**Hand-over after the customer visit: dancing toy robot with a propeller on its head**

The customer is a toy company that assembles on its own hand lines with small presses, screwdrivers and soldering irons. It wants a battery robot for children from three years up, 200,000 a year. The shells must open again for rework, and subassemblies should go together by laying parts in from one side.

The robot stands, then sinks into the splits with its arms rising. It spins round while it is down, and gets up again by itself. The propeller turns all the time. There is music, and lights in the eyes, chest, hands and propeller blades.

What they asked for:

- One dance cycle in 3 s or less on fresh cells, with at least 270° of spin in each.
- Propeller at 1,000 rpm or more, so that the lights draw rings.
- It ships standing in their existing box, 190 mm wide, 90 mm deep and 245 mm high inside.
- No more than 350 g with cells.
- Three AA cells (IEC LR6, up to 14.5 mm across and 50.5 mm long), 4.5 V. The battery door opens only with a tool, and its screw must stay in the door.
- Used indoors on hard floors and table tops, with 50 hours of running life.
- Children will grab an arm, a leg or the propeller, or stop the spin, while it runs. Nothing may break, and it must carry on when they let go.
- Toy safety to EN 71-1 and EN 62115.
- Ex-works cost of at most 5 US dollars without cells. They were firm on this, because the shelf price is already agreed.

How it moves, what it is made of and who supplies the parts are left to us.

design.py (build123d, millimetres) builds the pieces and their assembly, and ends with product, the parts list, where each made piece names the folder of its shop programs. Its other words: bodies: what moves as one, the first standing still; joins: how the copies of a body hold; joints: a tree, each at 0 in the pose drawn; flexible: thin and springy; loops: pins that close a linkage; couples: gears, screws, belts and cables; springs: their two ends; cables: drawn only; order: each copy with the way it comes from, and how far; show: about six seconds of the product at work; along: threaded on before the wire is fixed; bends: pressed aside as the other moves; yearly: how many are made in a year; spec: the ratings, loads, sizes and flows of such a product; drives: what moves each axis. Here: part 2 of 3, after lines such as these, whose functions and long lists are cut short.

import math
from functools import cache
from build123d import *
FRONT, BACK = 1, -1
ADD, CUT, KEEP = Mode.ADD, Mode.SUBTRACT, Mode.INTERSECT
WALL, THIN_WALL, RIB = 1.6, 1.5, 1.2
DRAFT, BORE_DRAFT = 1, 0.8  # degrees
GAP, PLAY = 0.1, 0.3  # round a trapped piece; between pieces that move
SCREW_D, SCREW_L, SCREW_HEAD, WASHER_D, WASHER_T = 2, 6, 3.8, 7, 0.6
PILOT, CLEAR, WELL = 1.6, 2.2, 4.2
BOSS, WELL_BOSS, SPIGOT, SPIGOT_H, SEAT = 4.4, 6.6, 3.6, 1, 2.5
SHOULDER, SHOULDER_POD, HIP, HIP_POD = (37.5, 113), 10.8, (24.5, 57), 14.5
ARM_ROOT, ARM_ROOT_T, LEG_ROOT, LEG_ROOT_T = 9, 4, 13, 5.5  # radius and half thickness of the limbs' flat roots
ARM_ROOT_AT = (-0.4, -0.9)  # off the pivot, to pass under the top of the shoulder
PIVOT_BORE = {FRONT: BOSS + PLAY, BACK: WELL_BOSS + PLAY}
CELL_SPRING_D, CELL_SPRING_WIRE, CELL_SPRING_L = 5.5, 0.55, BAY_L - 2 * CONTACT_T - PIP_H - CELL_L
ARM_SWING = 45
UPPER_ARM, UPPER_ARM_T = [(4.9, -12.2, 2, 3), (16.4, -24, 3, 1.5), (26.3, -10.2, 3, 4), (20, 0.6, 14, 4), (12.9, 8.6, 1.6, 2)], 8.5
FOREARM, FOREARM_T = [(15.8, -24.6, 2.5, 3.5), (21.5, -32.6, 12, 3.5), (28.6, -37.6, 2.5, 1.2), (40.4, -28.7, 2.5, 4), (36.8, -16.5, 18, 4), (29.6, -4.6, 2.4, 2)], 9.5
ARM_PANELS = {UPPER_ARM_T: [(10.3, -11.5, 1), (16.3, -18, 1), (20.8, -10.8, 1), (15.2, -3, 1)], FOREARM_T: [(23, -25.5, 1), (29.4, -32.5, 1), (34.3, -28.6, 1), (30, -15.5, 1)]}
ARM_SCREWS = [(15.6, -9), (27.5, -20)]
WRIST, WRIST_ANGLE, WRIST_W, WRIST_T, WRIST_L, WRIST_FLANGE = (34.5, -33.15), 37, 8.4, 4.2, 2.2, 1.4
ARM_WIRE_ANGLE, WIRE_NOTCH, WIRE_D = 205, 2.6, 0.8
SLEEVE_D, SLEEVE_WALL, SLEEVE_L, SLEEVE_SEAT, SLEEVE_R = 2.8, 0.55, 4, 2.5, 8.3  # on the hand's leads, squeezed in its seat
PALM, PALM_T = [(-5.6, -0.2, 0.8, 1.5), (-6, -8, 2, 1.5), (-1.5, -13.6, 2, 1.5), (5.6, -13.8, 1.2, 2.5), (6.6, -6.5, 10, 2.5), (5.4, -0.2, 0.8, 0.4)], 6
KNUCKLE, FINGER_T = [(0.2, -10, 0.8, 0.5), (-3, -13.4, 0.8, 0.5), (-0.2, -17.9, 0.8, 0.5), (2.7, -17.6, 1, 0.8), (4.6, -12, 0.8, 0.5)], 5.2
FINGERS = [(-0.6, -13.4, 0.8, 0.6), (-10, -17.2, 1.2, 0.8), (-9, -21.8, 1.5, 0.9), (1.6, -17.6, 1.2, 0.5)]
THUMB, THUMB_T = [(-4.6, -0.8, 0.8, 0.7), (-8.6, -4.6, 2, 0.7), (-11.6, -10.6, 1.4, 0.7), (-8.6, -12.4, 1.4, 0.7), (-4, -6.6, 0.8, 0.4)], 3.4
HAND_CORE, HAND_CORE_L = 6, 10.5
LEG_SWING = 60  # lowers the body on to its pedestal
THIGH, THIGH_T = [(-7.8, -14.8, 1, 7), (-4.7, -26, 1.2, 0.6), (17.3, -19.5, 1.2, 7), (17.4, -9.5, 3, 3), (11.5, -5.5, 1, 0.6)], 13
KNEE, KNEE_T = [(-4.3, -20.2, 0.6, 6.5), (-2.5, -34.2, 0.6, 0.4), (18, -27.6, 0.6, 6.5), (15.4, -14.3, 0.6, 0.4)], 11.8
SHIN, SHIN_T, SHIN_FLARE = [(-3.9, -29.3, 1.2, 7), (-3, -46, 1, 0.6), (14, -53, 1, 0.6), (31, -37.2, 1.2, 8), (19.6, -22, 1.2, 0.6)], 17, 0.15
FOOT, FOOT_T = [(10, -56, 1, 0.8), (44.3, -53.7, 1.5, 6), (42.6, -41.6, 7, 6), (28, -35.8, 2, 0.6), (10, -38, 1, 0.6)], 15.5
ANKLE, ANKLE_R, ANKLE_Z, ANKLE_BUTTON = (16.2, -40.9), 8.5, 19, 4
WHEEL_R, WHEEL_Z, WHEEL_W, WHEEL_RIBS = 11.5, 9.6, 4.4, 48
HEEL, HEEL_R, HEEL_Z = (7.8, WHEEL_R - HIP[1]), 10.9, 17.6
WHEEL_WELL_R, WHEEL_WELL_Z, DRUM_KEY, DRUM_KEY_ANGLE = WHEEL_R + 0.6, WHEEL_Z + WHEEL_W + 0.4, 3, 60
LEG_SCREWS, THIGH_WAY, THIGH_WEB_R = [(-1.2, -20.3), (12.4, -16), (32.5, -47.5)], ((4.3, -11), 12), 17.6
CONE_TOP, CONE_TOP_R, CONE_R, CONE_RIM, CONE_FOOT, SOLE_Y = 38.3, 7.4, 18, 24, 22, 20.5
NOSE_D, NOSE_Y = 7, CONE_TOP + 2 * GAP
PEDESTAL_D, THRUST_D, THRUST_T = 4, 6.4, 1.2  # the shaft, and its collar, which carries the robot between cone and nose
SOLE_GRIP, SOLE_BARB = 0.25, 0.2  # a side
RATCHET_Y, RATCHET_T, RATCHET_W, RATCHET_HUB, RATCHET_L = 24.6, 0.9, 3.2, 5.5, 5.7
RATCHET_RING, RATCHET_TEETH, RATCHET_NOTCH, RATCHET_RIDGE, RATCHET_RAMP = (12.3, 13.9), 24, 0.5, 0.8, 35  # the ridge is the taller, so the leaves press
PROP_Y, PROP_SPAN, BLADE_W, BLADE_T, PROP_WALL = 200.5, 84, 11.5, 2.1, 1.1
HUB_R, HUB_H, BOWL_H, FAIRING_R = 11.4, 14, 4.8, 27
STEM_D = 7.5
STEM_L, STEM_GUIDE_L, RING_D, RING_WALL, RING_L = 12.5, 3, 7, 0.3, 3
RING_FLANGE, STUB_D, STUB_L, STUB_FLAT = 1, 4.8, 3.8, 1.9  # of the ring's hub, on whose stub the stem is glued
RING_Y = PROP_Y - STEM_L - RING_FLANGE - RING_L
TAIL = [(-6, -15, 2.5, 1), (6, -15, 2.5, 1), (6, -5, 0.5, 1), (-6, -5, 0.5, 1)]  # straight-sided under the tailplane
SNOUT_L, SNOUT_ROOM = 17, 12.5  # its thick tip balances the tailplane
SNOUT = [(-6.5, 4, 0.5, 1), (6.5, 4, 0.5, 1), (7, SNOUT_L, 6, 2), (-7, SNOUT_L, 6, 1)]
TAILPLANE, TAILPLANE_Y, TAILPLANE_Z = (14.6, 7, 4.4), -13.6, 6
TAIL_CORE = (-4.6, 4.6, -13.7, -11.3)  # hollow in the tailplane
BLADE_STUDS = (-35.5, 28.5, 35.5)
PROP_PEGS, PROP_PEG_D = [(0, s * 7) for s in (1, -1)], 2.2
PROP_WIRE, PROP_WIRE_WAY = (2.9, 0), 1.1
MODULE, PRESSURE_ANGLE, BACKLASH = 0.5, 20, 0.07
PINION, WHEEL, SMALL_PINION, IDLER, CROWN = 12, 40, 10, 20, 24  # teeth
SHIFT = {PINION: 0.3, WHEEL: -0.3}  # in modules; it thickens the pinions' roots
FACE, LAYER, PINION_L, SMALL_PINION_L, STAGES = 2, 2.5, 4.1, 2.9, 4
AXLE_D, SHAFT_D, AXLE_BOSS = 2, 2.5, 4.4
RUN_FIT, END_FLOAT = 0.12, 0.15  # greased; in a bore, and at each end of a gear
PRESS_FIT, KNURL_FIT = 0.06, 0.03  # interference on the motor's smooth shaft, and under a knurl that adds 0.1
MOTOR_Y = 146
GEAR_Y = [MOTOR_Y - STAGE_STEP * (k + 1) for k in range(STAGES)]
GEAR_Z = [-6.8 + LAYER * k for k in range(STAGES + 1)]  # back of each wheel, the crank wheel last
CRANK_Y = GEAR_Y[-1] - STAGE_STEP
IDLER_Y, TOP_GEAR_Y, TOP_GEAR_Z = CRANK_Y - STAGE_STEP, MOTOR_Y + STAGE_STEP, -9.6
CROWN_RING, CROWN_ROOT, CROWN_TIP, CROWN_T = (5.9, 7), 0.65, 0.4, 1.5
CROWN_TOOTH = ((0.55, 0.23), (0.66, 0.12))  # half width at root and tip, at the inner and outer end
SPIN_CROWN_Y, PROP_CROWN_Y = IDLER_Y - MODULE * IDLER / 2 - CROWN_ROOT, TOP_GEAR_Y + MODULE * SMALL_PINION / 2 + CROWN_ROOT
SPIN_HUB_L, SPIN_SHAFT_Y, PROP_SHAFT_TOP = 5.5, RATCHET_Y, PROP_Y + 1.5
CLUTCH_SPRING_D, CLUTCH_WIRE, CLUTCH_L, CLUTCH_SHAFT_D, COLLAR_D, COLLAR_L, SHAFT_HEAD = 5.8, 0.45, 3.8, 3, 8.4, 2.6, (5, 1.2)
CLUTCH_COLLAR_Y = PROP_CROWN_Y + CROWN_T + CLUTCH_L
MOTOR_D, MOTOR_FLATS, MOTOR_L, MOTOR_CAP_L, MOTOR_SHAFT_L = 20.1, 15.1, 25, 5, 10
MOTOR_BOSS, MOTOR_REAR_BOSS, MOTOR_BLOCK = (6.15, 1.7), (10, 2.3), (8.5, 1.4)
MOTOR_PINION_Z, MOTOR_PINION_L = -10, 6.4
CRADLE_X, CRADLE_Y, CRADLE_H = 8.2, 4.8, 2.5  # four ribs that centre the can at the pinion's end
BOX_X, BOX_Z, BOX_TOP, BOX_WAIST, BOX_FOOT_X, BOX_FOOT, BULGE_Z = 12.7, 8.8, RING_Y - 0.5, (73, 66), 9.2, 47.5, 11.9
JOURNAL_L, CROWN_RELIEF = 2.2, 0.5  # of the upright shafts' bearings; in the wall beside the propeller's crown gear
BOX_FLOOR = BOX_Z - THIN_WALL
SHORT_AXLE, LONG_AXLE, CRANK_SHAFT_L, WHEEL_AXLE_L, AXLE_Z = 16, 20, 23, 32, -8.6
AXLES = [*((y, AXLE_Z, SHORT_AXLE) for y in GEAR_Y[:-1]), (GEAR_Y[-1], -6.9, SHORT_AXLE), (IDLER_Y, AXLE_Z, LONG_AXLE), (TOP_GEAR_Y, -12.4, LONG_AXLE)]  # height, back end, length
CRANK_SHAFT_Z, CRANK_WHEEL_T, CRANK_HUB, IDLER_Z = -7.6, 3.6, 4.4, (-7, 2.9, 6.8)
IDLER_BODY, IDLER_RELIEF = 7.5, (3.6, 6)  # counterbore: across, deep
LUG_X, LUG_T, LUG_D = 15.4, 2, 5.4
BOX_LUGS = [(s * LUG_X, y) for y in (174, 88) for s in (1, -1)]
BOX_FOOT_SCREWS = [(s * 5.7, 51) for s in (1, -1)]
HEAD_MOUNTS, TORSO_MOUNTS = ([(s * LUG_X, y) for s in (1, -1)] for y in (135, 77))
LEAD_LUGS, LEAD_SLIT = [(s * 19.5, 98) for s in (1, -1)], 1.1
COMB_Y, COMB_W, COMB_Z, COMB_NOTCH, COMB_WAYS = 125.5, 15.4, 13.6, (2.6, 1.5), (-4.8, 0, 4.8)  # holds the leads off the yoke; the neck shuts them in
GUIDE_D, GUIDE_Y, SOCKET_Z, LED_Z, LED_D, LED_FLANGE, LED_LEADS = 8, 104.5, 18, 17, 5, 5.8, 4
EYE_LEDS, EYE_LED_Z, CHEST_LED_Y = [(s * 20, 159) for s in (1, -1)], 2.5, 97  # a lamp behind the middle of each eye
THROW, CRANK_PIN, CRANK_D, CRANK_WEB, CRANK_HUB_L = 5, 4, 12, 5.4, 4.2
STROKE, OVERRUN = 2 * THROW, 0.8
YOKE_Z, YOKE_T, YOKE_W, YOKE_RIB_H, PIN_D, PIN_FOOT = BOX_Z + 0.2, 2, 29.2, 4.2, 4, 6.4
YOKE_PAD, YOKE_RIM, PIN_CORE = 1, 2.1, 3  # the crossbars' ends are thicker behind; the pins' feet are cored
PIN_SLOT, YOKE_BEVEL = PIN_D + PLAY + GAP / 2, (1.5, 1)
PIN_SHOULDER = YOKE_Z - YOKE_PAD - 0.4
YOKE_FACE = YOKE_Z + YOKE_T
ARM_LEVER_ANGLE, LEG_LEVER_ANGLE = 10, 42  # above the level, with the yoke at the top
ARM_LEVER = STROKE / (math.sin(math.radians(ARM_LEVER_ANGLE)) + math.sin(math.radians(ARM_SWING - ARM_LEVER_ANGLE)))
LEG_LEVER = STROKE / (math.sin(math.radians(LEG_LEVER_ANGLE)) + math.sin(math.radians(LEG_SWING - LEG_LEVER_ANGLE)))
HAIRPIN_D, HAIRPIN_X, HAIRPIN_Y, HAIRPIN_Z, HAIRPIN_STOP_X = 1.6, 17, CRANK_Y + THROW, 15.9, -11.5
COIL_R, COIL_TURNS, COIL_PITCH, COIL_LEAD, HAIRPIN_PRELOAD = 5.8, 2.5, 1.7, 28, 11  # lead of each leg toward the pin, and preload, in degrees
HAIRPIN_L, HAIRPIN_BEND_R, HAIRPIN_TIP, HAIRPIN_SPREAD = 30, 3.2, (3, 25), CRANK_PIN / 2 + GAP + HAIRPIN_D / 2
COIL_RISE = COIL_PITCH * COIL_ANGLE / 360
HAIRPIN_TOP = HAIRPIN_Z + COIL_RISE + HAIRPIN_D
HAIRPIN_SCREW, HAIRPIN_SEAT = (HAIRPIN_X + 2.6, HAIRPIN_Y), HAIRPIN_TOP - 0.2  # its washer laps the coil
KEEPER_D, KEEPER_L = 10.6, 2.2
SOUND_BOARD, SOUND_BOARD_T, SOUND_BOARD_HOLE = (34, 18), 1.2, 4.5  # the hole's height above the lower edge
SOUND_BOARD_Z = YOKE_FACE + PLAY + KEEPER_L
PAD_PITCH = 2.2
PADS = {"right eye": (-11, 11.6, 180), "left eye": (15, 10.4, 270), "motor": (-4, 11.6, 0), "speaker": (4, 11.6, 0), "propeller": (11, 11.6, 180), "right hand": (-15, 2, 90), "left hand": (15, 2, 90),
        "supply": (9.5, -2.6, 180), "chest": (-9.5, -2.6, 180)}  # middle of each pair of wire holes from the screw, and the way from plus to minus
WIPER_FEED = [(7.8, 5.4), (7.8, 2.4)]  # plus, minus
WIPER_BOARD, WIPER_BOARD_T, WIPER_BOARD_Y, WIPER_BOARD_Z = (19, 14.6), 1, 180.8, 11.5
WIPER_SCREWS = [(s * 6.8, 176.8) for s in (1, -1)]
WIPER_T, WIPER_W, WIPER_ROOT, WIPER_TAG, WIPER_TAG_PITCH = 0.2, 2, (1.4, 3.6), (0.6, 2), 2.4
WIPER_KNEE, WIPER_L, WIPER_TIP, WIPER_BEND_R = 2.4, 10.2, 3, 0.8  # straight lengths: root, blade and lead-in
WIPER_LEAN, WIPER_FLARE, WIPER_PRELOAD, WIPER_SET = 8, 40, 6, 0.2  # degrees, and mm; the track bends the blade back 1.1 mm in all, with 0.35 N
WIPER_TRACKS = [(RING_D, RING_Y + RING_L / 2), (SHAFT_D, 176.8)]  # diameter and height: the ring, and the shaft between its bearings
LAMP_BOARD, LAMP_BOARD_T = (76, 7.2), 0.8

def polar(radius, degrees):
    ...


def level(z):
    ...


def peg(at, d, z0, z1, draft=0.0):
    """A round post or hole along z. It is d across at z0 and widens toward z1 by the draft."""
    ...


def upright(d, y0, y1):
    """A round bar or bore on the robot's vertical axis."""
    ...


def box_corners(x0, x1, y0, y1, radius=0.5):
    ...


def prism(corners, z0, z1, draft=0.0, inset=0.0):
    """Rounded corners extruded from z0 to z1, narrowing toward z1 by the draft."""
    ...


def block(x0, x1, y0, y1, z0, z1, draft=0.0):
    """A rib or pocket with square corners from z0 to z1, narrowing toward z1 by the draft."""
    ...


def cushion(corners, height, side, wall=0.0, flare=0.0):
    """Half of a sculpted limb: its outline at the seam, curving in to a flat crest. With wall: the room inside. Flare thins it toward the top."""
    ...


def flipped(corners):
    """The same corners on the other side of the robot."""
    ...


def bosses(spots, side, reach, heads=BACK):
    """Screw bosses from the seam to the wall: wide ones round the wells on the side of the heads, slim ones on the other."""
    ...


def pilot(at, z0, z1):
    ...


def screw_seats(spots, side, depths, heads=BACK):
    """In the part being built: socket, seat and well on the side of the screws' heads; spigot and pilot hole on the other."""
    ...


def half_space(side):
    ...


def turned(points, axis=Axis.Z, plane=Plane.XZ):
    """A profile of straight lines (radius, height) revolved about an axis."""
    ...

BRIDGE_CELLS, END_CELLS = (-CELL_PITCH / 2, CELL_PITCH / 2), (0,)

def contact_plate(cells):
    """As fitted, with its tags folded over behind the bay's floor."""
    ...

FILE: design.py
def make_end_contact():
    return contact_plate(END_CELLS)


def tube(outer, wall, length):
    with BuildPart() as part:
        with BuildSketch():
            Circle(outer / 2)
            Circle(outer / 2 - wall, mode=CUT)
        extrude(amount=length)
    return part.part


def make_cell_spring():
    return tube(CELL_SPRING_D, CELL_SPRING_WIRE, CELL_SPRING_L)


# ---------------------------------------------------------------- arms and legs

ARM_PIN, LEG_PIN = polar(ARM_LEVER, 180 - ARM_LEVER_ANGLE), polar(LEG_LEVER, 180 - LEG_LEVER_ANGLE)
AT_WRIST = Location(WRIST, WRIST_ANGLE)
AT_SLEEVE = Plane(polar(SLEEVE_R, ARM_WIRE_ANGLE), x_dir=(0, 0, 1), z_dir=polar(1, ARM_WIRE_ANGLE))
HAND_LED_Y = WRIST_L + WRIST_FLANGE + 1.6  # front of the lamp's flange, up the arm from the wrist


def drive_pin(at, foot):
    """In the half being built: the pin that runs in the yoke's slot, on a cored foot that rises from the limb's root."""
    with BuildPart() as pin:
        add([peg(at, PIN_D, YOKE_FACE + 1, PIN_SHOULDER, BORE_DRAFT), peg(at, PIN_FOOT, PIN_SHOULDER, foot, BORE_DRAFT)])
        chamfer(pin.edges().sort_by(Axis.Z)[-1], 0.4)
    add(pin.part)
    add(peg(at, PIN_CORE, 0, PIN_SHOULDER - 2, -BORE_DRAFT), mode=CUT)


def wrist_pocket(side):
    """Seat of the hand's neck, and of the lamp behind it."""
    half = WRIST_W / 2 + GAP
    with BuildPart() as pocket:
        add(block(-half, half, -3, WRIST_L + 0.5, 0, side * (WRIST_T + GAP), DRAFT))
        add([upright(3.2, WRIST_L, HAND_LED_Y + 4.5), upright(4, HAND_LED_Y - GAP, HAND_LED_Y + 1 + GAP)])
    return AT_WRIST * pocket.part


def arm_wire_ways(side):
    """Notches for the lamp's two leads. The first, in the root, squeezes their sleeve when the halves are screwed together."""
    grip = Solid.make_cylinder(SLEEVE_SEAT / 2, SLEEVE_L + 0.5, AT_SLEEVE.offset(-0.5))
    ways = ((-20, (0, 0), 6, 13.5), (-45, (15, -14), 3, 12.5))
    return [grip, *[Location(at, angle) * block(start, end, -WIRE_NOTCH / 2, WIRE_NOTCH / 2, 0, side * WIRE_NOTCH / 2) for angle, at, start, end in ways]]


def arm_skin(side, wall=0.0):
    """Upper arm and forearm; with wall, the room inside them."""
    with BuildPart() as arm:
        add(cushion(UPPER_ARM, UPPER_ARM_T, side, wall))
        add(peg((0, 0), 2 * (SHOULDER_POD - 0.4 + wall), side * (ARM_ROOT_T - wall), side * 20, DRAFT), mode=CUT)
        add(cushion(FOREARM, FOREARM_T, side, wall))
    return arm.part


@cache
def arm_shell(side):
    with BuildPart() as room:
        add(arm_skin(side, THIN_WALL))
        add(bosses(ARM_SCREWS, side, 12), mode=CUT)
        for near, far in ((-2, WRIST_L - GAP), (WRIST_L + WRIST_FLANGE + 0.3, HAND_LED_Y + 2)):  # walls that hold the hand and its lamp
            add(AT_WRIST * block(-12, 12, near, far, side * 10, 0, BORE_DRAFT), mode=CUT)
        add(peg(ARM_ROOT_AT, 2 * (ARM_ROOT - THIN_WALL), 0, side * (ARM_ROOT_T - THIN_WALL)))
        add(peg((0, 0), PIVOT_BORE[side] + 2 * RIB, 0, side * ARM_ROOT_T), mode=CUT)
    with BuildPart() as shell:
        add(arm_skin(side))
        with BuildSketch():  # root, with the lever on the front half
            with Locations(ARM_ROOT_AT):
                Circle(ARM_ROOT)
            Polygon((0, 0), (7, -11), (13, 3), align=None)
            if side == FRONT:
                add(SlotCenterPoint((0, 0), ARM_PIN, PIN_FOOT + 0.5, mode=Mode.PRIVATE) & Rot(Z=-ARM_LEVER_ANGLE) * Rectangle(40, 20, align=(Align.MAX, Align.CENTER),
                        mode=Mode.PRIVATE))
        extrude(amount=ARM_ROOT_T, dir=(0, 0, side), taper=DRAFT)
        add([prism(panel, side * (crest - 0.4), side * (crest + 1)) for crest, panel in ARM_PANELS.items()], mode=CUT)
        add(room.part, mode=CUT)
        add(peg((0, 0), PIVOT_BORE[side], 0, side * (ARM_ROOT_T + 1), BORE_DRAFT), mode=CUT)
        add([wrist_pocket(side), *arm_wire_ways(side)], mode=CUT)
        screw_seats(ARM_SCREWS, side, [UPPER_ARM_T - 1.7, FOREARM_T - 1.7])
        if side == FRONT:
            drive_pin(ARM_PIN, ARM_ROOT_T - 0.5)
    return shell.part


def other_side(shape):
    with BuildPart() as part:
        add(shape.mirror(Plane.YZ))
    return part.part


def make_left_arm_front():
    return arm_shell(FRONT)


def make_left_arm_back():
    return arm_shell(BACK)


def make_right_arm_front():
    return other_side(arm_shell(FRONT))


def make_right_arm_back():
    return other_side(arm_shell(BACK))


def make_lead_sleeve():
    return tube(SLEEVE_D, SLEEVE_WALL, SLEEVE_L)


def hand_core():
    """The hollow that the lamp shines into."""
    return Solid.make_cone(HAND_CORE / 2, HAND_CORE / 2 - 0.3, WRIST_L + WRIST_FLANGE + HAND_CORE_L + 0.5, Plane((0, WRIST_L + WRIST_FLANGE + 0.5, 0), z_dir=(0, -1, 0)))


def make_hand():
    with BuildPart() as hand:
        for corners, half in ((PALM, PALM_T), (KNUCKLE, FINGER_T + 0.2), (FINGERS, FINGER_T), (THUMB, THUMB_T)):
            add(cushion(corners, half, FRONT))
        add(block(-WRIST_W / 2, WRIST_W / 2, -2, WRIST_L + 0.5, 0, WRIST_T, DRAFT))
        add(block(-WRIST_W / 2, WRIST_W / 2, WRIST_L, WRIST_L + WRIST_FLANGE, 0, WRIST_T + 1.4, DRAFT))
        mirror(about=Plane.XY)
        add(hand_core(), mode=CUT)
    return hand.part


def wheel_well(side):
    return peg(HEEL, 2 * WHEEL_WELL_R + 0.4, 0, side * WHEEL_WELL_Z, -DRAFT)


def drum_notch(side):
    return Location(HEEL, DRUM_KEY_ANGLE) * block(WHEEL_R, WHEEL_WELL_R + 3, -DRUM_KEY / 2 - GAP, DRUM_KEY / 2 + GAP, 0, side * (DRUM_KEY + GAP))


def leg_skin(side, wall=0.0):
    """Thigh, knee, shin and foot; with wall, the room inside them."""
    with BuildPart() as leg:
        add(cushion(THIGH, THIGH_T, side, wall))
        add(peg((0, 0), 2 * (HIP_POD + 0.5 + wall), side * (LEG_ROOT_T - wall), side * 20, DRAFT), mode=CUT)
        add(cushion(KNEE, KNEE_T, side, wall))
        add(cushion(SHIN, SHIN_T, side, wall, SHIN_FLARE))
        add(cushion(FOOT, FOOT_T, side, wall))
        add(peg(ANKLE, 2 * (ANKLE_R - wall), side * (ANKLE_Z - wall), side * 10, 3))
        add(peg((0, 0), 2 * (LEG_ROOT - wall), 0, side * (LEG_ROOT_T - wall), -DRAFT))
    return leg.part


@cache
def leg_shell(side):
    with BuildPart() as room:
        add(leg_skin(side, THIN_WALL))
        add(peg(*THIGH_WAY, 0, side * (LEG_ROOT_T - THIN_WALL), -DRAFT))
        add(bosses(LEG_SCREWS, side, 20), mode=CUT)
        if side == BACK:  # webs from the thigh's bosses to its wall
            add([peg(tuple(Vector(at).normalized() * THIGH_WEB_R)[:2], BOSS, 0, side * 20, BORE_DRAFT) for at in LEG_SCREWS[:2]], mode=CUT)
        add(peg((0, 0), PIVOT_BORE[side] + 2 * RIB + 0.3, side * LEG_ROOT_T, 0, -BORE_DRAFT), mode=CUT)
        add(peg(HEEL, 2 * (WHEEL_WELL_R + RIB) + 0.4, 0, side * 20, DRAFT), mode=CUT)
    with BuildPart() as shell:
        add(leg_skin(side))
        with BuildPart():  # heel cap over the wheel
            add(peg(HEEL, 2 * HEEL_R, side * WHEEL_WELL_Z, side * HEEL_Z, -2))
            fillet(edges().filter_by(GeomType.CIRCLE).sort_by(Axis.Z)[-1 if side == FRONT else 0], 1.5)
        with Locations((*ANKLE, side * (ANKLE_Z - 4))):
            Sphere(math.hypot(ANKLE_BUTTON, 4), arc_size1=20, rotation=(0, 90 - 90 * side, 0), align=None)
        add(room.part, mode=CUT)
        add([wheel_well(side), drum_notch(side)], mode=CUT)
        add(peg(HEEL, 2 * (HEEL_R - THIN_WALL), side * (WHEEL_WELL_Z - 1), side * (HEEL_Z - THIN_WALL), -2), mode=CUT)  # dished round the axle's boss
        add(peg(HEEL, AXLE_BOSS, side * (WHEEL_WELL_Z - 1.2), side * (HEEL_Z - 1), DRAFT))
        add(peg(HEEL, AXLE_D + 2 * RUN_FIT, 0, side * (HEEL_Z - 1.2)), mode=CUT)
        add(peg((0, 0), PIVOT_BORE[side], 0, side * (LEG_ROOT_T + 1), BORE_DRAFT), mode=CUT)
        screw_seats(LEG_SCREWS, side, [8] * len(LEG_SCREWS))
        if side == FRONT:
            drive_pin(LEG_PIN, 0)
    return shell.part


def make_left_leg_front():
    return leg_shell(FRONT)


def make_left_leg_back():
    return leg_shell(BACK)


def make_right_leg_front():
    return other_side(leg_shell(FRONT))


def make_right_leg_back():
    return other_side(leg_shell(BACK))


def make_heel_wheel():
    with BuildPart() as wheel:
        with BuildSketch():
            Circle(WHEEL_R)
            with PolarLocations(WHEEL_R + 0.1, WHEEL_RIBS, 180 / WHEEL_RIBS):
                Circle(0.4, mode=CUT)  # tread
        extrude(amount=WHEEL_W, taper=DRAFT)
        add(peg((0, 0), 2 * (WHEEL_R - 0.4 - THIN_WALL), THIN_WALL, WHEEL_W, DRAFT), mode=CUT)
        add(peg((0, 0), 5, 0, WHEEL_W - 1.1, -DRAFT))
        Hole((AXLE_D - KNURL_FIT) / 2)
    return wheel.part


def make_heel_drum():
    """Closes the heel between the two wheels."""
    half = WHEEL_Z - PLAY
    with BuildPart() as drum:
        add(turned([(1.3, 0), (HEEL_R, 0), (HEEL_R - 0.12, half), (HEEL_R - 1.3, half), (HEEL_R - 1.45, 0.7), (1.3, 0.7)]))
        add(block(HEEL_R - 1, WHEEL_WELL_R + 2, -DRUM_KEY / 2, DRUM_KEY / 2, 0, DRUM_KEY))
        mirror(about=Plane.XY)
    return drum.part


# ---------------------------------------------------------------- pedestal and propeller


def ratchet_tooth(inner, outer, foot, height):
    """A ridge along x, with a ramp on either side."""
    half = height / math.tan(math.radians(RATCHET_RAMP))
    with BuildPart() as tooth:
        with BuildSketch(Plane.YZ.offset(inner)):
            Polygon((-half - GAP, foot), (half + GAP, foot), (GAP, foot + height), (-GAP, foot + height), align=None)
        extrude(amount=outer - inner)
    return tooth.part


def make_pedestal_cone():
    """Runs loose on its shaft, and is turned by the ratchet through a ring of notches."""
    top, rim, mouth, (inner, outer) = CONE_TOP - CONE_FOOT, CONE_RIM - CONE_FOOT, CONE_R - 1.4, RATCHET_RING
    seat, recess = NOSE_Y - THRUST_T - CONE_FOOT, THRUST_D / 2 + 2 * GAP
    bore, hub, hub_end, ledge = (PEDESTAL_D + RUN_FIT) / 2, 3.7, RATCHET_Y + RATCHET_L + END_FLOAT - CONE_FOOT, RATCHET_Y + RATCHET_T + GAP / 2 - CONE_FOOT
    with BuildPart() as cone:
        with BuildSketch(Plane.XZ):
            with BuildLine():
                wall = Polyline((CONE_R - 0.4, rim), (CONE_R, rim), (CONE_R, 0), (mouth - SOLE_BARB, 0), (mouth - SOLE_BARB, 0.4), (mouth, 0.7), (mouth, rim - 0.6),
                                (outer + 1, ledge), (inner, ledge), (inner - 0.1, ledge + 4))
                RadiusArc(wall @ 1, (CONE_TOP_R, seat - THIN_WALL), -70)
                Polyline((CONE_TOP_R, seat - THIN_WALL), (hub, seat - THIN_WALL), (hub - 0.1, hub_end), (bore + 0.06, hub_end), (bore, seat - 0.3), (bore + 0.3, seat), (recess, seat),
                         (recess + GAP, top), (CONE_TOP_R, top))
                RadiusArc((CONE_TOP_R, top), (CONE_R - 0.4, rim), 70)
            make_face()
        revolve(axis=Axis.Z)
        notch = ratchet_tooth(inner - 0.5, outer + PLAY, ledge, RATCHET_NOTCH)
        with PolarLocations(0, RATCHET_TEETH):
            add(notch, mode=CUT)
    return cone.part


def make_pedestal_ratchet():
    """Its two leaves click over the cone's notches at 30 N mm, twice what spins the robot up, so that a hand on the cone strips no gear."""
    inner, outer = RATCHET_RING
    tooth = ratchet_tooth(inner, outer, RATCHET_T, RATCHET_RIDGE)
    with BuildPart() as ratchet:
        with BuildSketch():
            RectangleRounded(2 * outer, RATCHET_W, 0.3)
        extrude(amount=RATCHET_T)
        add([peg((0, 0), RATCHET_HUB, 0, RATCHET_L, -BORE_DRAFT), tooth, Rot(Z=180) * tooth])
        Hole((SHAFT_D - KNURL_FIT) / 2)
    return ratchet.part


def make_pedestal_sole():
    """Its barbed rim is pressed in behind the cone's lip."""
    thick, barb = CONE_FOOT - SOLE_Y, CONE_R - 1.4 + SOLE_GRIP
    neck, inside = barb - SOLE_BARB, barb - 1.8
    return turned([(0, 1.5), (5, 1.5), (6.5, 0), (CONE_R - 0.8, 0), (CONE_R - 0.3, 0.5), (CONE_R - 0.3, thick), (neck, thick), (neck, thick + 0.4), (barb, thick + 0.7),
                   (barb, thick + 0.9), (barb - 0.5, thick + 1.3), (inside, thick + 1.3), (inside, thick), (7, thick), (5.5, 3), (0, 3)])


def blade_plan(inset=0.0):
    with BuildSketch() as plan:
        RectangleRounded(PROP_SPAN - 2 * inset, BLADE_W - 2 * inset, 4.5 - inset)
    return plan.sketch


def propeller_skin(side, wall=0.0):
    """One half of the little aeroplane: wings, their fairing, the body and its dome; with wall, the room inside."""
    depth = (HUB_H if side > 0 else BOWL_H) - wall
    with BuildPart() as skin:
        extrude(blade_plan(wall), BLADE_T - wall, dir=(0, 0, side))
        if not wall:
            fillet(skin.edges().group_by(Axis.Z)[-1 if side > 0 else 0], 0.9)
        with BuildPart():
            root, reach = ((BLADE_T + 1.6, HUB_R + 7) if side > 0 else (BOWL_H - 0.3, FAIRING_R))
            add(turned([(0, 0), (reach, 0), (reach, side * (BLADE_T - wall - 0.1)), (HUB_R - 2, side * (root - wall)), (0, side * (root - wall))]))
            extrude(blade_plan(wall + 0.3), 6, dir=(0, 0, side), taper=3, mode=KEEP)
        with BuildSketch(Plane.XZ):
            if side > 0:
                Ellipse(HUB_R - wall, depth)
            else:
                RectangleRounded(2 * (HUB_R - wall), 2 * depth, 3.5 - wall)
            Rectangle(HUB_R + 1, HUB_H + 1, align=(Align.MIN, Align.MIN if side > 0 else Align.MAX), mode=KEEP)
        revolve(axis=Axis.Z)
        add(cushion([(x, min(y, SNOUT_ROOM + wall) if wall else y, *more) for x, y, *more in SNOUT], BOWL_H - 0.6, side, wall))
        add(prism(TAIL, 0, TAILPLANE_Z - wall, DRAFT if wall else -BORE_DRAFT, wall) if side > 0 else cushion(TAIL, BOWL_H - 0.6, side, wall))
    return skin.part


def tailplane():
    with BuildPart() as tail:
        with Locations((0, TAILPLANE_Y, TAILPLANE_Z)):
            Box(*TAILPLANE)
        fillet(tail.edges(), 2.1)
    return tail.part


def make_propeller_top():
    with BuildPart() as room:
        add(propeller_skin(1, PROP_WALL))
        add(block(*TAIL_CORE, 0, TAILPLANE_Z + TAILPLANE[2] / 2 - PROP_WALL, DRAFT))
        add([peg(at, PROP_PEG_D + 0.8, 0, 15, BORE_DRAFT) for at in PROP_PEGS], mode=CUT)
    with BuildPart() as top:
        add(propeller_skin(1))
        add(tailplane())
        with BuildSketch(Plane.XZ):  # round canopy bump over the dome
            with Locations((0, HUB_H - 2.6)):
                Ellipse(3, 3.1)
            split(bisect_by=Plane.YZ)
        revolve(axis=Axis.Z)
        add(room.part, mode=CUT)
        add([peg(at, PROP_PEG_D, 0, -2.5) for at in PROP_PEGS])
    return top.part


def lead_way(x0, x1, z0, z1, draft=0.0):
    """A groove for the lead that runs from the slip ring up beside the shaft."""
    return block(x0, x1, -PROP_WIRE_WAY / 2, PROP_WIRE_WAY / 2, z0, z1, draft)


def stub(foot, grown=0.0):
    """The hub's stub, with the flat that clocks the propeller."""
    with BuildPart() as part:
        add(peg((0, 0), STUB_D + 2 * grown, foot, foot + STUB_L + 2 * grown, -BORE_DRAFT))
        add(block(-STUB_FLAT - grown, STUB_D, -STUB_D, STUB_D, foot, foot + 2 * STUB_L, BORE_DRAFT), mode=KEEP)
    return part.part


def make_propeller_bottom():
    guide = STUB_L + STEM_GUIDE_L - STEM_L
    with BuildPart() as room:
        add(propeller_skin(-1, PROP_WALL))
        add([peg(at, PROP_PEG_D + 2.3, 0, -6, BORE_DRAFT) for at in PROP_PEGS], mode=CUT)
        add(peg((0, 0), STEM_D - 2.6, -1, guide, -BORE_DRAFT))
    with BuildPart() as bottom:
        add(propeller_skin(-1))
        add(peg((0, 0), STEM_D, -2, -STEM_L, -BORE_DRAFT))
        with Locations(*[(x, -2.5, -BLADE_T + 0.4) for x in BLADE_STUDS]):
            Sphere(1.8, arc_size2=0, align=None)
        add(room.part, mode=CUT)
        add([stub(-STEM_L, GAP / 2), peg((0, 0), AXLE_D + GAP, guide, -STEM_L), lead_way(0, 2.1, guide, -STEM_L)], mode=CUT)
        add([peg(at, PROP_PEG_D + GAP, 0, -3) for at in PROP_PEGS], mode=CUT)
    return bottom.part


def make_slip_ring_hub():
    """Pressed down to the shaft's shoulder before the shaft goes into the gearbox, so that the propeller needs no force."""
    top = RING_L + RING_FLANGE
    with BuildPart() as hub:
        add(peg((0, 0), RING_D - 2 * RING_WALL - GAP / 2, 0, RING_L))
        chamfer(hub.edges().sort_by(Axis.Z)[0], 0.3)
        add([peg((0, 0), RING_D + 2 * GAP, RING_L, top), stub(top)])
        chamfer(hub.edges().filter_by(GeomType.CIRCLE).group_by(Axis.Z)[-1], 0.3)
        Hole((AXLE_D - KNURL_FIT) / 2)
        add([lead_way(1.9, RING_D, 0, top), lead_way(0, RING_D, top + STUB_L, RING_L + 2 * GAP)], mode=CUT)
    return hub.part


def make_slip_ring():
    return tube(RING_D, RING_WALL, RING_L)


# ---------------------------------------------------------------- gears and shafts


def teeth(count, gap_on_top=False, inset=0.0):
    """An involute gear's outline, with a tooth or a gap on top. Shifted gears have round roots."""
    pitch, angle, shift = MODULE * count / 2, math.radians(PRESSURE_ANGLE), MODULE * SHIFT.get(count, 0)
    base, root, tip = pitch * math.cos(angle), pitch + shift - 1.25 * MODULE - inset, pitch + shift + MODULE - inset
    thick = math.pi * MODULE / 2 + 2 * shift * math.tan(angle) - BACKLASH - 2 * inset

    def half(radius):
        roll = math.acos(min(base / radius, 1))
        return math.degrees(thick / (2 * pitch) + math.tan(angle) - angle - math.tan(roll) + roll)

    start, step, edges = max(base, root), 360 / count, []
    flank = (start, (start + tip) / 2, tip)
    for k in range(count):
        middle = 90 + step * (k + gap_on_top / 2)
        near, far = middle + half(start), middle + step - half(start)
        edges += [Edge.make_three_point_arc(*[polar(r, middle + way * half(r)) for r in flank]) for way in (-1, 1)]
        edges.append(Edge.make_line(polar(tip, middle - half(tip)), polar(tip, middle + half(tip))))
        gap = [polar(start, near), polar(root, near), polar(root, far), polar(start, far)]
        edges += [Edge.make_three_point_arc(gap[0], polar(root, middle + step / 2), gap[-1])] if shift else [Edge.make_line(a, b) for a, b in zip(gap, gap[1:])]
    return Face(Wire(edges))


def toothed(count, z0, z1, gap_on_top=False):
    return Solid.extrude(level(z0) * teeth(count, gap_on_top), (0, 0, z1 - z0))


def make_motor_pinion():
    with BuildPart() as pinion:
        add(toothed(PINION, 0, MOTOR_PINION_L))
        Hole((AXLE_D - PRESS_FIT) / 2)
    return pinion.part


def make_reduction_gear():
    with BuildPart() as gear:
        add(toothed(WHEEL, 0, FACE, True))
        add(toothed(PINION, FACE, FACE + PINION_L))
        Hole((AXLE_D + RUN_FIT) / 2)
    return gear.part


def make_propeller_gear():
    with BuildPart() as gear:
        add(toothed(WHEEL, 0, FACE, True))
        add(toothed(SMALL_PINION, FACE, FACE + SMALL_PINION_L))
        Hole((AXLE_D + RUN_FIT) / 2)
    return gear.part


def make_crank_wheel():
    with BuildPart() as gear:
        add(toothed(WHEEL, 0, CRANK_WHEEL_T, True))
        add(peg((0, 0), MODULE * WHEEL - 4.4, 0, CRANK_WHEEL_T / 2, -DRAFT), mode=CUT)  # cored to a web
        add(peg((0, 0), CRANK_HUB, CRANK_WHEEL_T / 2, -3, -BORE_DRAFT))
        Hole((SHAFT_D - KNURL_FIT) / 2)
    return gear.part


def idler_relief():
    return peg((0, 0), IDLER_RELIEF[0], IDLER_Z[0], IDLER_Z[0] + IDLER_RELIEF[1], -DRAFT)


def make_spin_idler():
    back, step, front = IDLER_Z
    with BuildPart() as gear:
        add(toothed(IDLER, back, back + 3))
        add(peg((0, 0), IDLER_BODY, step, back + 3, BORE_DRAFT))
        add(Solid.make_loft([(level(z) * teeth(PINION, inset=inset)).outer_wire() for z, inset in ((step, -0.02), (front, 0.025))], ruled=True))  # drafted
        Hole((AXLE_D + RUN_FIT) / 2)
        add(idler_relief(), mode=CUT)
    return gear.part


def crown_wheel(hub_d, hub_l, bore):
    """Teeth on z = 0 pointing up, disc and hub below."""
    with BuildPart() as crown:
        add(peg((0, 0), 2 * CROWN_RING[1] + 0.2, 0, -CROWN_T))
        add(peg((0, 0), hub_d, -CROWN_T, -CROWN_T - hub_l, -BORE_DRAFT))
        for radius, (root, tip) in zip(CROWN_RING, CROWN_TOOTH):
            with BuildSketch(Plane.YZ.offset(radius)):
                Polygon((-root, 0), (root, 0), (tip, CROWN_ROOT + CROWN_TIP), (-tip, CROWN_ROOT + CROWN_TIP), align=None)
        tooth = loft(ruled=True, mode=Mode.PRIVATE)
        with PolarLocations(0, CROWN, 180 / CROWN):
            add(tooth)
        Hole(bore / 2)
    return crown.part


def make_spin_crown_gear():
    return crown_wheel(6.2, SPIN_HUB_L, SHAFT_D - KNURL_FIT)


def make_propeller_crown_gear():
    return crown_wheel(CLUTCH_SPRING_D - 2 * CLUTCH_WIRE - GAP, 2, CLUTCH_SHAFT_D + RUN_FIT)


def shaft_profile(foot, *steps):
    """Radius and height of a shaft with chamfered ends. Each step: its diameter, and the height up to which it runs."""
    point, heights = 0.3, [foot, *(z for _, z in steps)]
    (r0, z0), *middle, (r1, z1) = [(d / 2, z) for (d, top), bottom in zip(steps, heights) for z in (bottom, top)]
    return [(0, z0), (r0 - point, z0), (r0, z0 + point), *middle, (r1, z1 - point), (r1 - point, z1), (0, z1)]


def rod_profile(d, length):
    return shaft_profile(0, (d, length))


# Each piece that is pressed on to the two upright shafts stops on a shoulder
SPIN_HUB_Y = SPIN_CROWN_Y - CROWN_T - SPIN_HUB_L
PEDESTAL_STEPS = [(d, y - SPIN_SHAFT_Y) for d, y in ((SHAFT_D, RATCHET_Y + RATCHET_L), (PEDESTAL_D, NOSE_Y - THRUST_T), (THRUST_D, NOSE_Y), (PEDESTAL_D, SPIN_HUB_Y), (SHAFT_D, SPIN_CROWN_Y))]
PROPELLER_STEPS = [(d, y - PROP_CROWN_Y) for d, y in ((SHAFT_HEAD[0], PROP_CROWN_Y), (CLUTCH_SHAFT_D, CLUTCH_COLLAR_Y), (SHAFT_D, RING_Y), (AXLE_D, PROP_SHAFT_TOP))]


def make_short_axle():
    return turned(rod_profile(AXLE_D, SHORT_AXLE))


def make_long_axle():
    return turned(rod_profile(AXLE_D, LONG_AXLE))


def make_wheel_axle():
    return turned(rod_profile(AXLE_D, WHEEL_AXLE_L))


def make_crank_shaft():
    return turned(rod_profile(SHAFT_D, CRANK_SHAFT_L))


def make_pedestal_shaft():
    return turned(shaft_profile(0, *PEDESTAL_STEPS))


def make_propeller_shaft():
    return turned(shaft_profile(-SHAFT_HEAD[1], *PROPELLER_STEPS))


def make_clutch_spring():
    return tube(CLUTCH_SPRING_D, CLUTCH_WIRE, CLUTCH_L)


def make_clutch_collar():
    return tube(COLLAR_D, (COLLAR_D - SHAFT_D + KNURL_FIT) / 2, COLLAR_L)


# ---------------------------------------------------------------- gearbox


def motor_outline(grown):
    with BuildSketch() as can:
        Circle(MOTOR_D / 2 + grown)
        Rectangle(2 * MOTOR_D, MOTOR_FLATS + 2 * grown, mode=KEEP)
    return can.sketch

def motor_block_way():
    """The slot in the motor's cup through which its terminals show."""
    return block(-MOTOR_BLOCK[0] / 2 - 0.5, MOTOR_BLOCK[0] / 2 + 0.5, MOTOR_Y - MOTOR_FLATS / 2 - 2.2, MOTOR_Y - 5, BOX_FLOOR - 0.5, MOTOR_L + GAP, BORE_DRAFT)


def lug(at, height, draft=0.0):
    """An ear on the gearbox's flank, from the seam up."""
    x, y = at
    return prism(box_corners(*sorted(math.copysign(reach, x) for reach in (BOX_X - 1.9, abs(x) + LUG_D / 2)), y - LUG_D / 2, y + LUG_D / 2, 2.4), 0, height, draft)


def motor_cradle():
    with BuildPart() as cradle:
        for y in (MOTOR_Y - CRADLE_Y, MOTOR_Y + CRADLE_Y):
            add(block(CRADLE_X, BOX_X - 1, y - 0.8, y + 0.8, -BOX_FLOOR - GAP, 0, BORE_DRAFT))
            add(block(CRADLE_X + PLAY, BOX_X - THIN_WALL - 0.2, y - 0.65, y + 0.65, 0, CRADLE_H))
        mirror(about=Plane.YZ)
        add(peg((0, MOTOR_Y), MOTOR_D + GAP, 0, CRADLE_H), mode=CUT)
    return cradle.part


def wiper_window():
    """Where the shaft's wiper reaches in between the two bearings."""
    y, half = WIPER_TRACKS[1][1], WIPER_W / 2 + 0.7
    return block(-0.6, 4.2, y - half, y + half, BOX_FLOOR - GAP, BOX_Z + GAP)


def lead_comb():
    wide, deep = COMB_NOTCH
    with BuildPart() as comb:
        add(block(-COMB_W / 2, COMB_W / 2, COMB_Y - 0.8, COMB_Y + 0.8, BOX_Z - GAP, COMB_Z, BORE_DRAFT))
        add([block(x - wide / 2, x + wide / 2, COMB_Y - 2, COMB_Y + 2, COMB_Z, COMB_Z - deep, DRAFT) for x in COMB_WAYS], mode=CUT)
    return comb.part


def board_stops():
    """Two posts under the sound board's corners, which keep it from turning on its screw."""
    near, edge = YOKE_W / 2 + 0.4, GUIDE_Y - SOUND_BOARD_HOLE
    return [block(*sorted((s * near, s * (near + 2.3))), edge - 2.8, edge + GAP / 2, 0, SOUND_BOARD_Z + SOUND_BOARD_T, BORE_DRAFT) for s in (1, -1)]


def chest_socket():
    """The chest lamp's post stands above the reach of the sprung hairpin. It is flat on top, where the yoke's keeper sits close above and the lamp's wires leave."""
    flat = GUIDE_Y - KEEPER_D / 2 - 2 * GAP
    with BuildPart() as socket:
        add(peg((0, CHEST_LED_Y), GUIDE_D, BOX_FLOOR, SOCKET_Z, -BORE_DRAFT))
        add(block(-GUIDE_D, GUIDE_D, CHEST_LED_Y - GUIDE_D, flat, BOX_FLOOR, SOCKET_Z, BORE_DRAFT), mode=KEEP)
        add(peg((0, GEAR_Y[-1]), AXLE_BOSS, BOX_FLOOR, YOKE_FACE, -BORE_DRAFT))  # over the end of the last gear's axle
    return socket.part


def gearbox_half(side):
    half = [(BOX_FOOT_X, BOX_FOOT, 3.5), (BOX_FOOT_X, BOX_WAIST[1], 3), (BOX_X, BOX_WAIST[0], 3), (BOX_X, BOX_TOP, 2)]
    spine, floor, screws = half + flipped(half), side * BOX_FLOOR, BOX_LUGS + BOX_FOOT_SCREWS
    collar_top, hub_foot = CLUTCH_COLLAR_Y + COLLAR_L + END_FLOAT, SPIN_HUB_Y - GAP
    faces = {y: (z, z + FACE + PINION_L) for y, z in zip(GEAR_Y, GEAR_Z)} | {IDLER_Y: IDLER_Z[::2], CRANK_Y: (GEAR_Z[-1] - 3, GEAR_Z[-1] + CRANK_WHEEL_T)}
    bulge = [(TOP_GEAR_Y, 2 * (BOX_X - THIN_WALL - PLAY)), (MOTOR_Y, 8.4)]  # deeper behind the motor
    with BuildPart() as room:
        add(prism(spine, 0, floor, DRAFT, THIN_WALL))
        for y in (hub_foot - JOURNAL_L, collar_top, BOX_TOP - JOURNAL_L - 0.5):  # upper bearing of the pedestal's shaft, and both of the propeller's
            add(block(-BOX_X, BOX_X, y, y + JOURNAL_L, floor, 0, BORE_DRAFT), mode=CUT)
        add(bosses(BOX_FOOT_SCREWS, side, BOX_Z, FRONT), mode=CUT)
        if side == FRONT:
            cheek = COLLAR_D / 2 + 0.4  # ledge under the clutch collar, and its cheeks
            add(block(-cheek - 1.7, cheek + 1.7, CLUTCH_COLLAR_Y - THIN_WALL, CLUTCH_COLLAR_Y + GAP / 2, floor, 0, BORE_DRAFT), mode=CUT)
            add([block(*sorted((s * cheek, s * (cheek + 1.7))), CLUTCH_COLLAR_Y - THIN_WALL, collar_top + 1, floor, 0, BORE_DRAFT) for s in (1, -1)], mode=CUT)
            add(upright(CLUTCH_SPRING_D + 0.6, CLUTCH_COLLAR_Y - 2, CLUTCH_COLLAR_Y + 1))
            add([peg(at, BOSS, WIPER_BOARD_Z - 6.6, floor, BORE_DRAFT) for at in WIPER_SCREWS], mode=CUT)
            add(peg((0, TOP_GEAR_Y), 3.9, 3.6, floor, DRAFT), mode=CUT)
            add(block(-4, 4, PROP_CROWN_Y - CROWN_ROOT - CROWN_TIP - CROWN_RELIEF, PROP_CROWN_Y + CROWN_T + CROWN_RELIEF, 3, floor + CROWN_RELIEF, BORE_DRAFT))  # room for the crown gear
            add(Pos(0, MOTOR_Y, MOTOR_L + GAP) * Solid.extrude_taper(motor_outline(0.05).face(), (0, 0, -MOTOR_L), -BORE_DRAFT))
        else:
            add([peg((0, y), d, floor, THIN_WALL - BULGE_Z, -DRAFT) for y, d in bulge])
            add(peg((0, TOP_GEAR_Y), AXLE_BOSS, TOP_GEAR_Z - END_FLOAT, -BULGE_Z), mode=CUT)
            add([block(*sorted((s * 4.6, s * BOX_X)), MOTOR_Y - 0.75, MOTOR_Y + 0.75, floor, 0, BORE_DRAFT) for s in (1, -1)], mode=CUT)  # ribs on which the motor stands
    with BuildPart() as box:
        add(prism(spine, 0, side * BOX_Z, DRAFT))
        fillet(box.edges().group_by(Axis.Z)[-1 if side == FRONT else 0], 0.8)
        add(upright(NOSE_D, NOSE_Y, BOX_FOOT + 1))
        add([lug(at, SEAT if side == FRONT else -6.6, DRAFT) for at in BOX_LUGS])
        if side == FRONT:
            with BuildSketch(level(BOX_FLOOR)):  # the motor's cup
                with Locations((0, MOTOR_Y)):
                    add(motor_outline(THIN_WALL + 0.1))
            extrude(amount=MOTOR_L + GAP + RIB - BOX_FLOOR, taper=BORE_DRAFT)
            add([peg((0, y), GUIDE_D, top, BOX_FLOOR, BORE_DRAFT) for y, top in ((IDLER_Y, AXLE_Z + LONG_AXLE + 1.2), (CRANK_Y, YOKE_FACE + 0.2), (GUIDE_Y, YOKE_FACE + PLAY))])
            add(peg((0, GUIDE_Y), BOSS, YOKE_FACE, SOUND_BOARD_Z, -BORE_DRAFT))
            add(chest_socket())
            add([peg(at, GUIDE_D + 0.4, 0, EYE_LED_Z + 1, -DRAFT) for at in EYE_LEDS])
            add([peg(at, BOSS, WIPER_BOARD_Z, BOX_FLOOR, BORE_DRAFT) for at in WIPER_SCREWS])
            add([lug(at, SEAT, DRAFT) for at in LEAD_LUGS] + [lug(at, LUG_T, DRAFT) for at in EYE_LEDS])
            add([lead_comb(), *board_stops()])
        else:
            add([peg((0, y), d + 2 * THIN_WALL, floor, -BULGE_Z, -DRAFT) for y, d in bulge])
            add([peg((0, y), AXLE_BOSS, floor, z - 1.1) for y, z, _ in AXLES if z - 1.1 < -BOX_Z])
            add([lug(at, -LUG_T) for at in HEAD_MOUNTS + TORSO_MOUNTS])
        add(half_space(side), mode=KEEP)
        add(room.part, mode=CUT)
        add([peg((0, y), AXLE_BOSS, ends[side > 0] + side * END_FLOAT, floor + side * GAP, BORE_DRAFT) for y, ends in faces.items()])  # bosses that place the gears
        add([peg((0, y), AXLE_D + GAP / 2, z + length + GAP if side == FRONT else z - GAP, -2 * side, BORE_DRAFT) for y, z, length in AXLES], mode=CUT)
        add(peg((0, CRANK_Y), SHAFT_D + RUN_FIT, YOKE_FACE + PLAY if side == FRONT else CRANK_SHAFT_Z - 0.2, -2 * side, BORE_DRAFT), mode=CUT)
        add([upright(PEDESTAL_D + RUN_FIT, CONE_TOP, hub_foot + 1), upright(SHAFT_D + RUN_FIT, collar_top - 1, BOX_TOP + 1)], mode=CUT)
        screw_seats(screws, side, [5.5] * len(screws), FRONT)
        if side == FRONT:
            add(block(-1.3, 1.3, TOP_GEAR_Y - 2.7, TOP_GEAR_Y - 1.2, floor, TOP_GEAR_Z + FACE + SMALL_PINION_L + END_FLOAT, BORE_DRAFT))  # finger that places the propeller gear
            add([motor_block_way(), peg((0, MOTOR_Y), MOTOR_REAR_BOSS[0] + 2 * GAP, MOTOR_L - 1, MOTOR_L + 3)], mode=CUT)
            add([pilot(at, WIPER_BOARD_Z, WIPER_BOARD_Z - 5.6) for at in WIPER_SCREWS] + [pilot((0, GUIDE_Y), SOUND_BOARD_Z, SOUND_BOARD_Z - 5.5)], mode=CUT)
            for at, seat, floor_z in (((0, CHEST_LED_Y), LED_Z, YOKE_FACE), *((at, EYE_LED_Z, 0) for at in EYE_LEDS)):  # the lamps' sockets
                add([peg(at, LED_FLANGE + GAP, seat, seat + 1), peg(at, 3.6, floor_z, seat, BORE_DRAFT)], mode=CUT)
            add(block(-1.25, 1.25, CHEST_LED_Y, CHEST_LED_Y + LED_FLANGE / 2, SOCKET_Z, YOKE_FACE, BORE_DRAFT), mode=CUT)  # way for the lamp's wires
            add(wiper_window(), mode=CUT)
            for x, y in LEAD_LUGS:  # the hand's leads are laid in through a slit, and their sleeve is pushed into its seat
                add([peg((x, y), SLEEVE_SEAT, 0, SEAT), block(*sorted((x, x + math.copysign(LUG_D, x))), y - LEAD_SLIT / 2, y + LEAD_SLIT / 2, 0, SEAT)], mode=CUT)
        else:
            add(motor_cradle())
            add([peg(at, CLEAR, 0, -LUG_T) for at in HEAD_MOUNTS + TORSO_MOUNTS], mode=CUT)
    return box.part


def make_gearbox_front():
    return gearbox_half(FRONT)


def make_gearbox_back():
    return gearbox_half(BACK)


def make_crank():
    with BuildPart() as crank:
        with BuildSketch():
            Circle(CRANK_D / 2)
        extrude(amount=1.8)
        with BuildSketch():
            SlotCenterPoint((0, THROW / 2), (0, THROW), CRANK_WEB)
        extrude(amount=CRANK_HUB_L, taper=BORE_DRAFT)
        add(peg((0, THROW), CRANK_PIN, HAIRPIN_TOP + 0.5 - YOKE_FACE - PLAY, CRANK_HUB_L, 0.5))
        chamfer(crank.edges().sort_by(Axis.Z)[-1], 0.3)
        Hole((SHAFT_D - KNURL_FIT) / 2)
        add(peg((0, THROW), 1.6, 0, CRANK_HUB_L - 1, -BORE_DRAFT), mode=CUT)
    return crank.part


def pin_slot(pivot, lever, angle, swing):
    """Height of a limb's pin with the yoke at the top, and how near to and far from the middle it gets."""
    return pivot[1] + polar(lever, angle)[1], pivot[0] - lever, pivot[0] - polar(lever, max(angle, swing - angle))[0]


def yoke_cores():
    return [peg((HAIRPIN_STOP_X, HAIRPIN_Y), 2.6, YOKE_Z, HAIRPIN_Z - THIN_WALL, -DRAFT), peg(HAIRPIN_SCREW, 2.6, YOKE_Z, HAIRPIN_SEAT - SCREW_L - 3.2, -DRAFT)]


def yoke_bevel():
    """Lets the lower crossbar clear the belly at the bottom of the stroke."""
    edge, (along, deep) = HIP[1] + LEG_PIN[1] - PIN_SLOT / 2 - YOKE_RIM - GAP, YOKE_BEVEL
    with BuildPart() as bevel:
        with BuildSketch(Plane.YZ):
            Polygon((edge, YOKE_FACE), (edge, YOKE_FACE - deep), (edge + along, YOKE_FACE), align=None)
        extrude(amount=HIP[0], both=True)
    return bevel.part


def make_yoke():
    """Slides on the gearbox's posts. Two ribs on its back straddle the gearbox, and keep it flat under the spring."""
    slot, top, foot, edge, coil = PIN_SLOT, GUIDE_Y + STROKE + OVERRUN, IDLER_Y - OVERRUN, YOKE_W / 2, (HAIRPIN_X, HAIRPIN_Y)
    arm, leg = pin_slot(SHOULDER, ARM_LEVER, ARM_LEVER_ANGLE, ARM_SWING), pin_slot(HIP, LEG_LEVER, LEG_LEVER_ANGLE, LEG_SWING)
    with BuildPart() as yoke:
        with BuildSketch(level(YOKE_Z)):
            side = [(9, leg[0]), (9, CRANK_Y - 10), (edge, CRANK_Y - 3), (edge, arm[0])]
            Polygon(*side, *flipped(side), align=None)
            with Locations((0, top), coil):
                Circle(COIL_R + 1)
            for y, _, far in (arm, leg):
                with Locations((0, y)):
                    SlotCenterToCenter(2 * far + OVERRUN, slot + 2 * YOKE_RIM)
            with Locations((0, (top + foot) / 2)):
                SlotCenterToCenter(top - foot, GUIDE_D + PLAY, rotation=90, mode=CUT)
        extrude(amount=YOKE_T)
        for (y, near, far), inner in ((arm, edge - THIN_WALL), (leg, BOX_FOOT_X + 2.2)):  # the crossbars' thicker ends, and the pins' slots
            with BuildSketch(level(YOKE_Z)):
                with Locations((0, y)):
                    SlotCenterToCenter(2 * far + OVERRUN, slot + 2 * YOKE_RIM)
                    Rectangle(2 * inner, 3 * slot, mode=CUT)
            extrude(amount=-YOKE_PAD)
            with BuildSketch(level(YOKE_FACE)):
                with Locations(*[(s * (near + far) / 2, y) for s in (1, -1)]):
                    SlotCenterToCenter(far - near + OVERRUN, slot)
            extrude(amount=-YOKE_T - YOKE_PAD, mode=CUT)
        add(yoke_bevel(), mode=CUT)
        add([block(*sorted((s * (edge - THIN_WALL), s * edge)), CRANK_Y, arm[0], YOKE_Z, YOKE_Z - YOKE_RIB_H, BORE_DRAFT) for s in (1, -1)])
        add(peg(coil, 2 * COIL_R - HAIRPIN_D - 0.6, HAIRPIN_SEAT, YOKE_FACE, BORE_DRAFT))  # post in the coil, and the rib that the coil lies on
        add(block(HAIRPIN_X - 0.8, HAIRPIN_X + 0.8, HAIRPIN_Y - COIL_R - 0.6, HAIRPIN_Y + COIL_R + 0.6, YOKE_FACE, HAIRPIN_Z, BORE_DRAFT))
        stop = (HAIRPIN_STOP_X, HAIRPIN_Y)  # post on which both legs close
        add([peg(stop, 5.8, HAIRPIN_Z, YOKE_FACE, DRAFT), peg(stop, 2 * HAIRPIN_SPREAD - HAIRPIN_D, HAIRPIN_Z, HAIRPIN_TOP + 0.5, -0.5)])
        with BuildSketch(level(HAIRPIN_SEAT)):
            with Locations((HAIRPIN_X - 1.4, HAIRPIN_Y)):
                SlotOverall(5.6, 3, rotation=90)
        extrude(amount=YOKE_FACE - HAIRPIN_SEAT, taper=BORE_DRAFT, mode=CUT)
        add([pilot(HAIRPIN_SCREW, HAIRPIN_SEAT, HAIRPIN_SEAT - SCREW_L - 2), *yoke_cores()], mode=CUT)
    return yoke.part


def make_yoke_keeper():
    return tube(KEEPER_D, (KEEPER_D - BOSS - 2 * GAP) / 2, KEEPER_L)


LEAD_COS, LEAD_SIN = polar(1, COIL_LEAD)
HAIRPIN_SLANT = (COIL_R * LEAD_COS - HAIRPIN_BEND_R * (1 - LEAD_COS) - HAIRPIN_SPREAD) / LEAD_SIN
HAIRPIN_LEG = HAIRPIN_L - (COIL_R + HAIRPIN_BEND_R) * LEAD_SIN - HAIRPIN_SLANT * LEAD_COS


def hairpin_path():
    """From the tip of the upper leg, round the coil, to the tip of the lower one."""
    tip, angle = HAIRPIN_TIP
    coil = Helix(COIL_PITCH, COIL_RISE, COIL_R, lefthand=True, mode=Mode.PRIVATE).rotate(Axis.Z, 90 + COIL_LEAD)
    with BuildLine() as path:
        add(coil)
        for end, s in ((0, 1), (1, -1)):
            way = Vector(-LEAD_COS, -s * LEAD_SIN)
            slant = Spline(coil @ end, coil @ end + way * HAIRPIN_SLANT, tangents=(coil % end * -s, way))
            with BuildLine(level(end * COIL_RISE)):
                kink = JernArc(tuple(slant @ 1)[:2], way, HAIRPIN_BEND_R, -s * COIL_LEAD)
                leg = PolarLine(kink @ 1, HAIRPIN_LEG, 180)
                bend = JernArc(leg @ 1, (-1, 0), HAIRPIN_BEND_R, s * angle)
                PolarLine(bend @ 1, tip, 180 + s * angle)
    return Wire(path.edges())


def make_hairpin_spring():
    """The crank pin runs between its legs. They close with 7 N, give 2 mm to stand the robot up, and spread by the whole stroke with under 30 N if a limb is held."""
    path = hairpin_path()
    with BuildPart() as spring:
        with BuildSketch(Plane(path @ 0, z_dir=path % 0)):
            Circle(HAIRPIN_D / 2)
        sweep(path=path)
    return spring.part


# ---------------------------------------------------------------- boards and wipers


def bare_board(size, centre, thick, holes):
    with BuildPart() as board:
        with BuildSketch():
            with Locations(centre):
                RectangleRounded(*size, 1)
            for at, d in holes:
                with Locations(at):
                    Circle(d / 2, mode=CUT)
        extrude(amount=thick)
    return board.part


def wire_holes(name):
    x, y, turn = PADS[name]
    return [(x + dx, y + dy) for dx, dy in (polar(s * PAD_PITCH / 2, turn) for s in (-1, 1))]


SOUND_BOARD_MIDDLE = (0, SOUND_BOARD[1] / 2 - SOUND_BOARD_HOLE)
WIRE_HOLE, WIPER_HOLE, LAMP_HOLE = 0.9, 0.7, AXLE_D + GAP
LEAN_COS, LEAN_SIN = polar(1, WIPER_LEAN)
WIPERS = [(((d + WIPER_T) / 2 - WIPER_SET + (WIPER_BOARD_Z - WIPER_KNEE) * LEAN_SIN) / LEAN_COS, y) for d, y in WIPER_TRACKS]  # each root stands so that its blade lies on its track
WIPER_TAGS = [[(x, y + s * WIPER_TAG_PITCH / 2 - WIPER_BOARD_Y) for s in (1, -1)] for x, y in WIPERS]


def make_sound_board():
    return bare_board(SOUND_BOARD, SOUND_BOARD_MIDDLE, SOUND_BOARD_T, [((0, 0), CLEAR)] + [(at, WIRE_HOLE) for name in PADS for at in wire_holes(name)])


def make_wiper_board():
    holes = [((x, y - WIPER_BOARD_Y), CLEAR) for x, y in WIPER_SCREWS] + [(at, WIPER_HOLE) for tags in WIPER_TAGS for at in tags]
    return bare_board(WIPER_BOARD, (0, 0), WIPER_BOARD_T, holes + [(at, WIRE_HOLE) for at in WIPER_FEED])


def make_lamp_board():
    return bare_board(LAMP_BOARD, (0, 0), LAMP_BOARD_T, [((0, 0), LAMP_HOLE), (PROP_WIRE, WIRE_HOLE)])


WIPER_ARC = WIPER_BEND_R + WIPER_T / 2
WIPER_FLAT_L = WIPER_KNEE + WIPER_L + WIPER_TIP + WIPER_ARC * math.radians(WIPER_LEAN + WIPER_FLARE)
WIPER_CORNER = 0.1


def wiper_flat():
    """Two tags clock it in the board, and the shoulders of its root stand it square."""
    (root_l, root_w), (tag_w, tag_l) = WIPER_ROOT, WIPER_TAG
    inner, outer = (WIPER_TAG_PITCH - tag_w) / 2, (WIPER_TAG_PITCH + tag_w) / 2
    half = [(WIPER_FLAT_L, WIPER_W / 2), (root_l, WIPER_W / 2), (root_l, root_w / 2), (0, root_w / 2), (0, outer), (-tag_l, outer), (-tag_l, inner), (0, inner)]
    return half + [(x, -y) for x, y in reversed(half)]


def make_wiper():
    """It leans on its track, and its flared tip rides up on to it as the board goes on."""
    with BuildPart() as wiper:
        with BuildSketch() as flat:
            Polygon(*wiper_flat(), align=None)
            fillet(flat.vertices(), WIPER_CORNER)
            split(bisect_by=Plane.YZ.offset(WIPER_KNEE), keep=Keep.BOTTOM)
        extrude(amount=WIPER_T)
        root = wiper.faces().sort_by(Axis.X)[-1]
        with BuildLine(Plane.XZ) as path:
            knee = JernArc((WIPER_KNEE, WIPER_T / 2), (1, 0), WIPER_ARC, WIPER_LEAN)
            blade = PolarLine(knee @ 1, WIPER_L, WIPER_LEAN)
            flare = JernArc(blade @ 1, polar(1, WIPER_LEAN), WIPER_ARC, -WIPER_FLARE)
            PolarLine(flare @ 1, WIPER_TIP, WIPER_LEAN - WIPER_FLARE)
        sweep(root, path.wire())
    return wiper.part
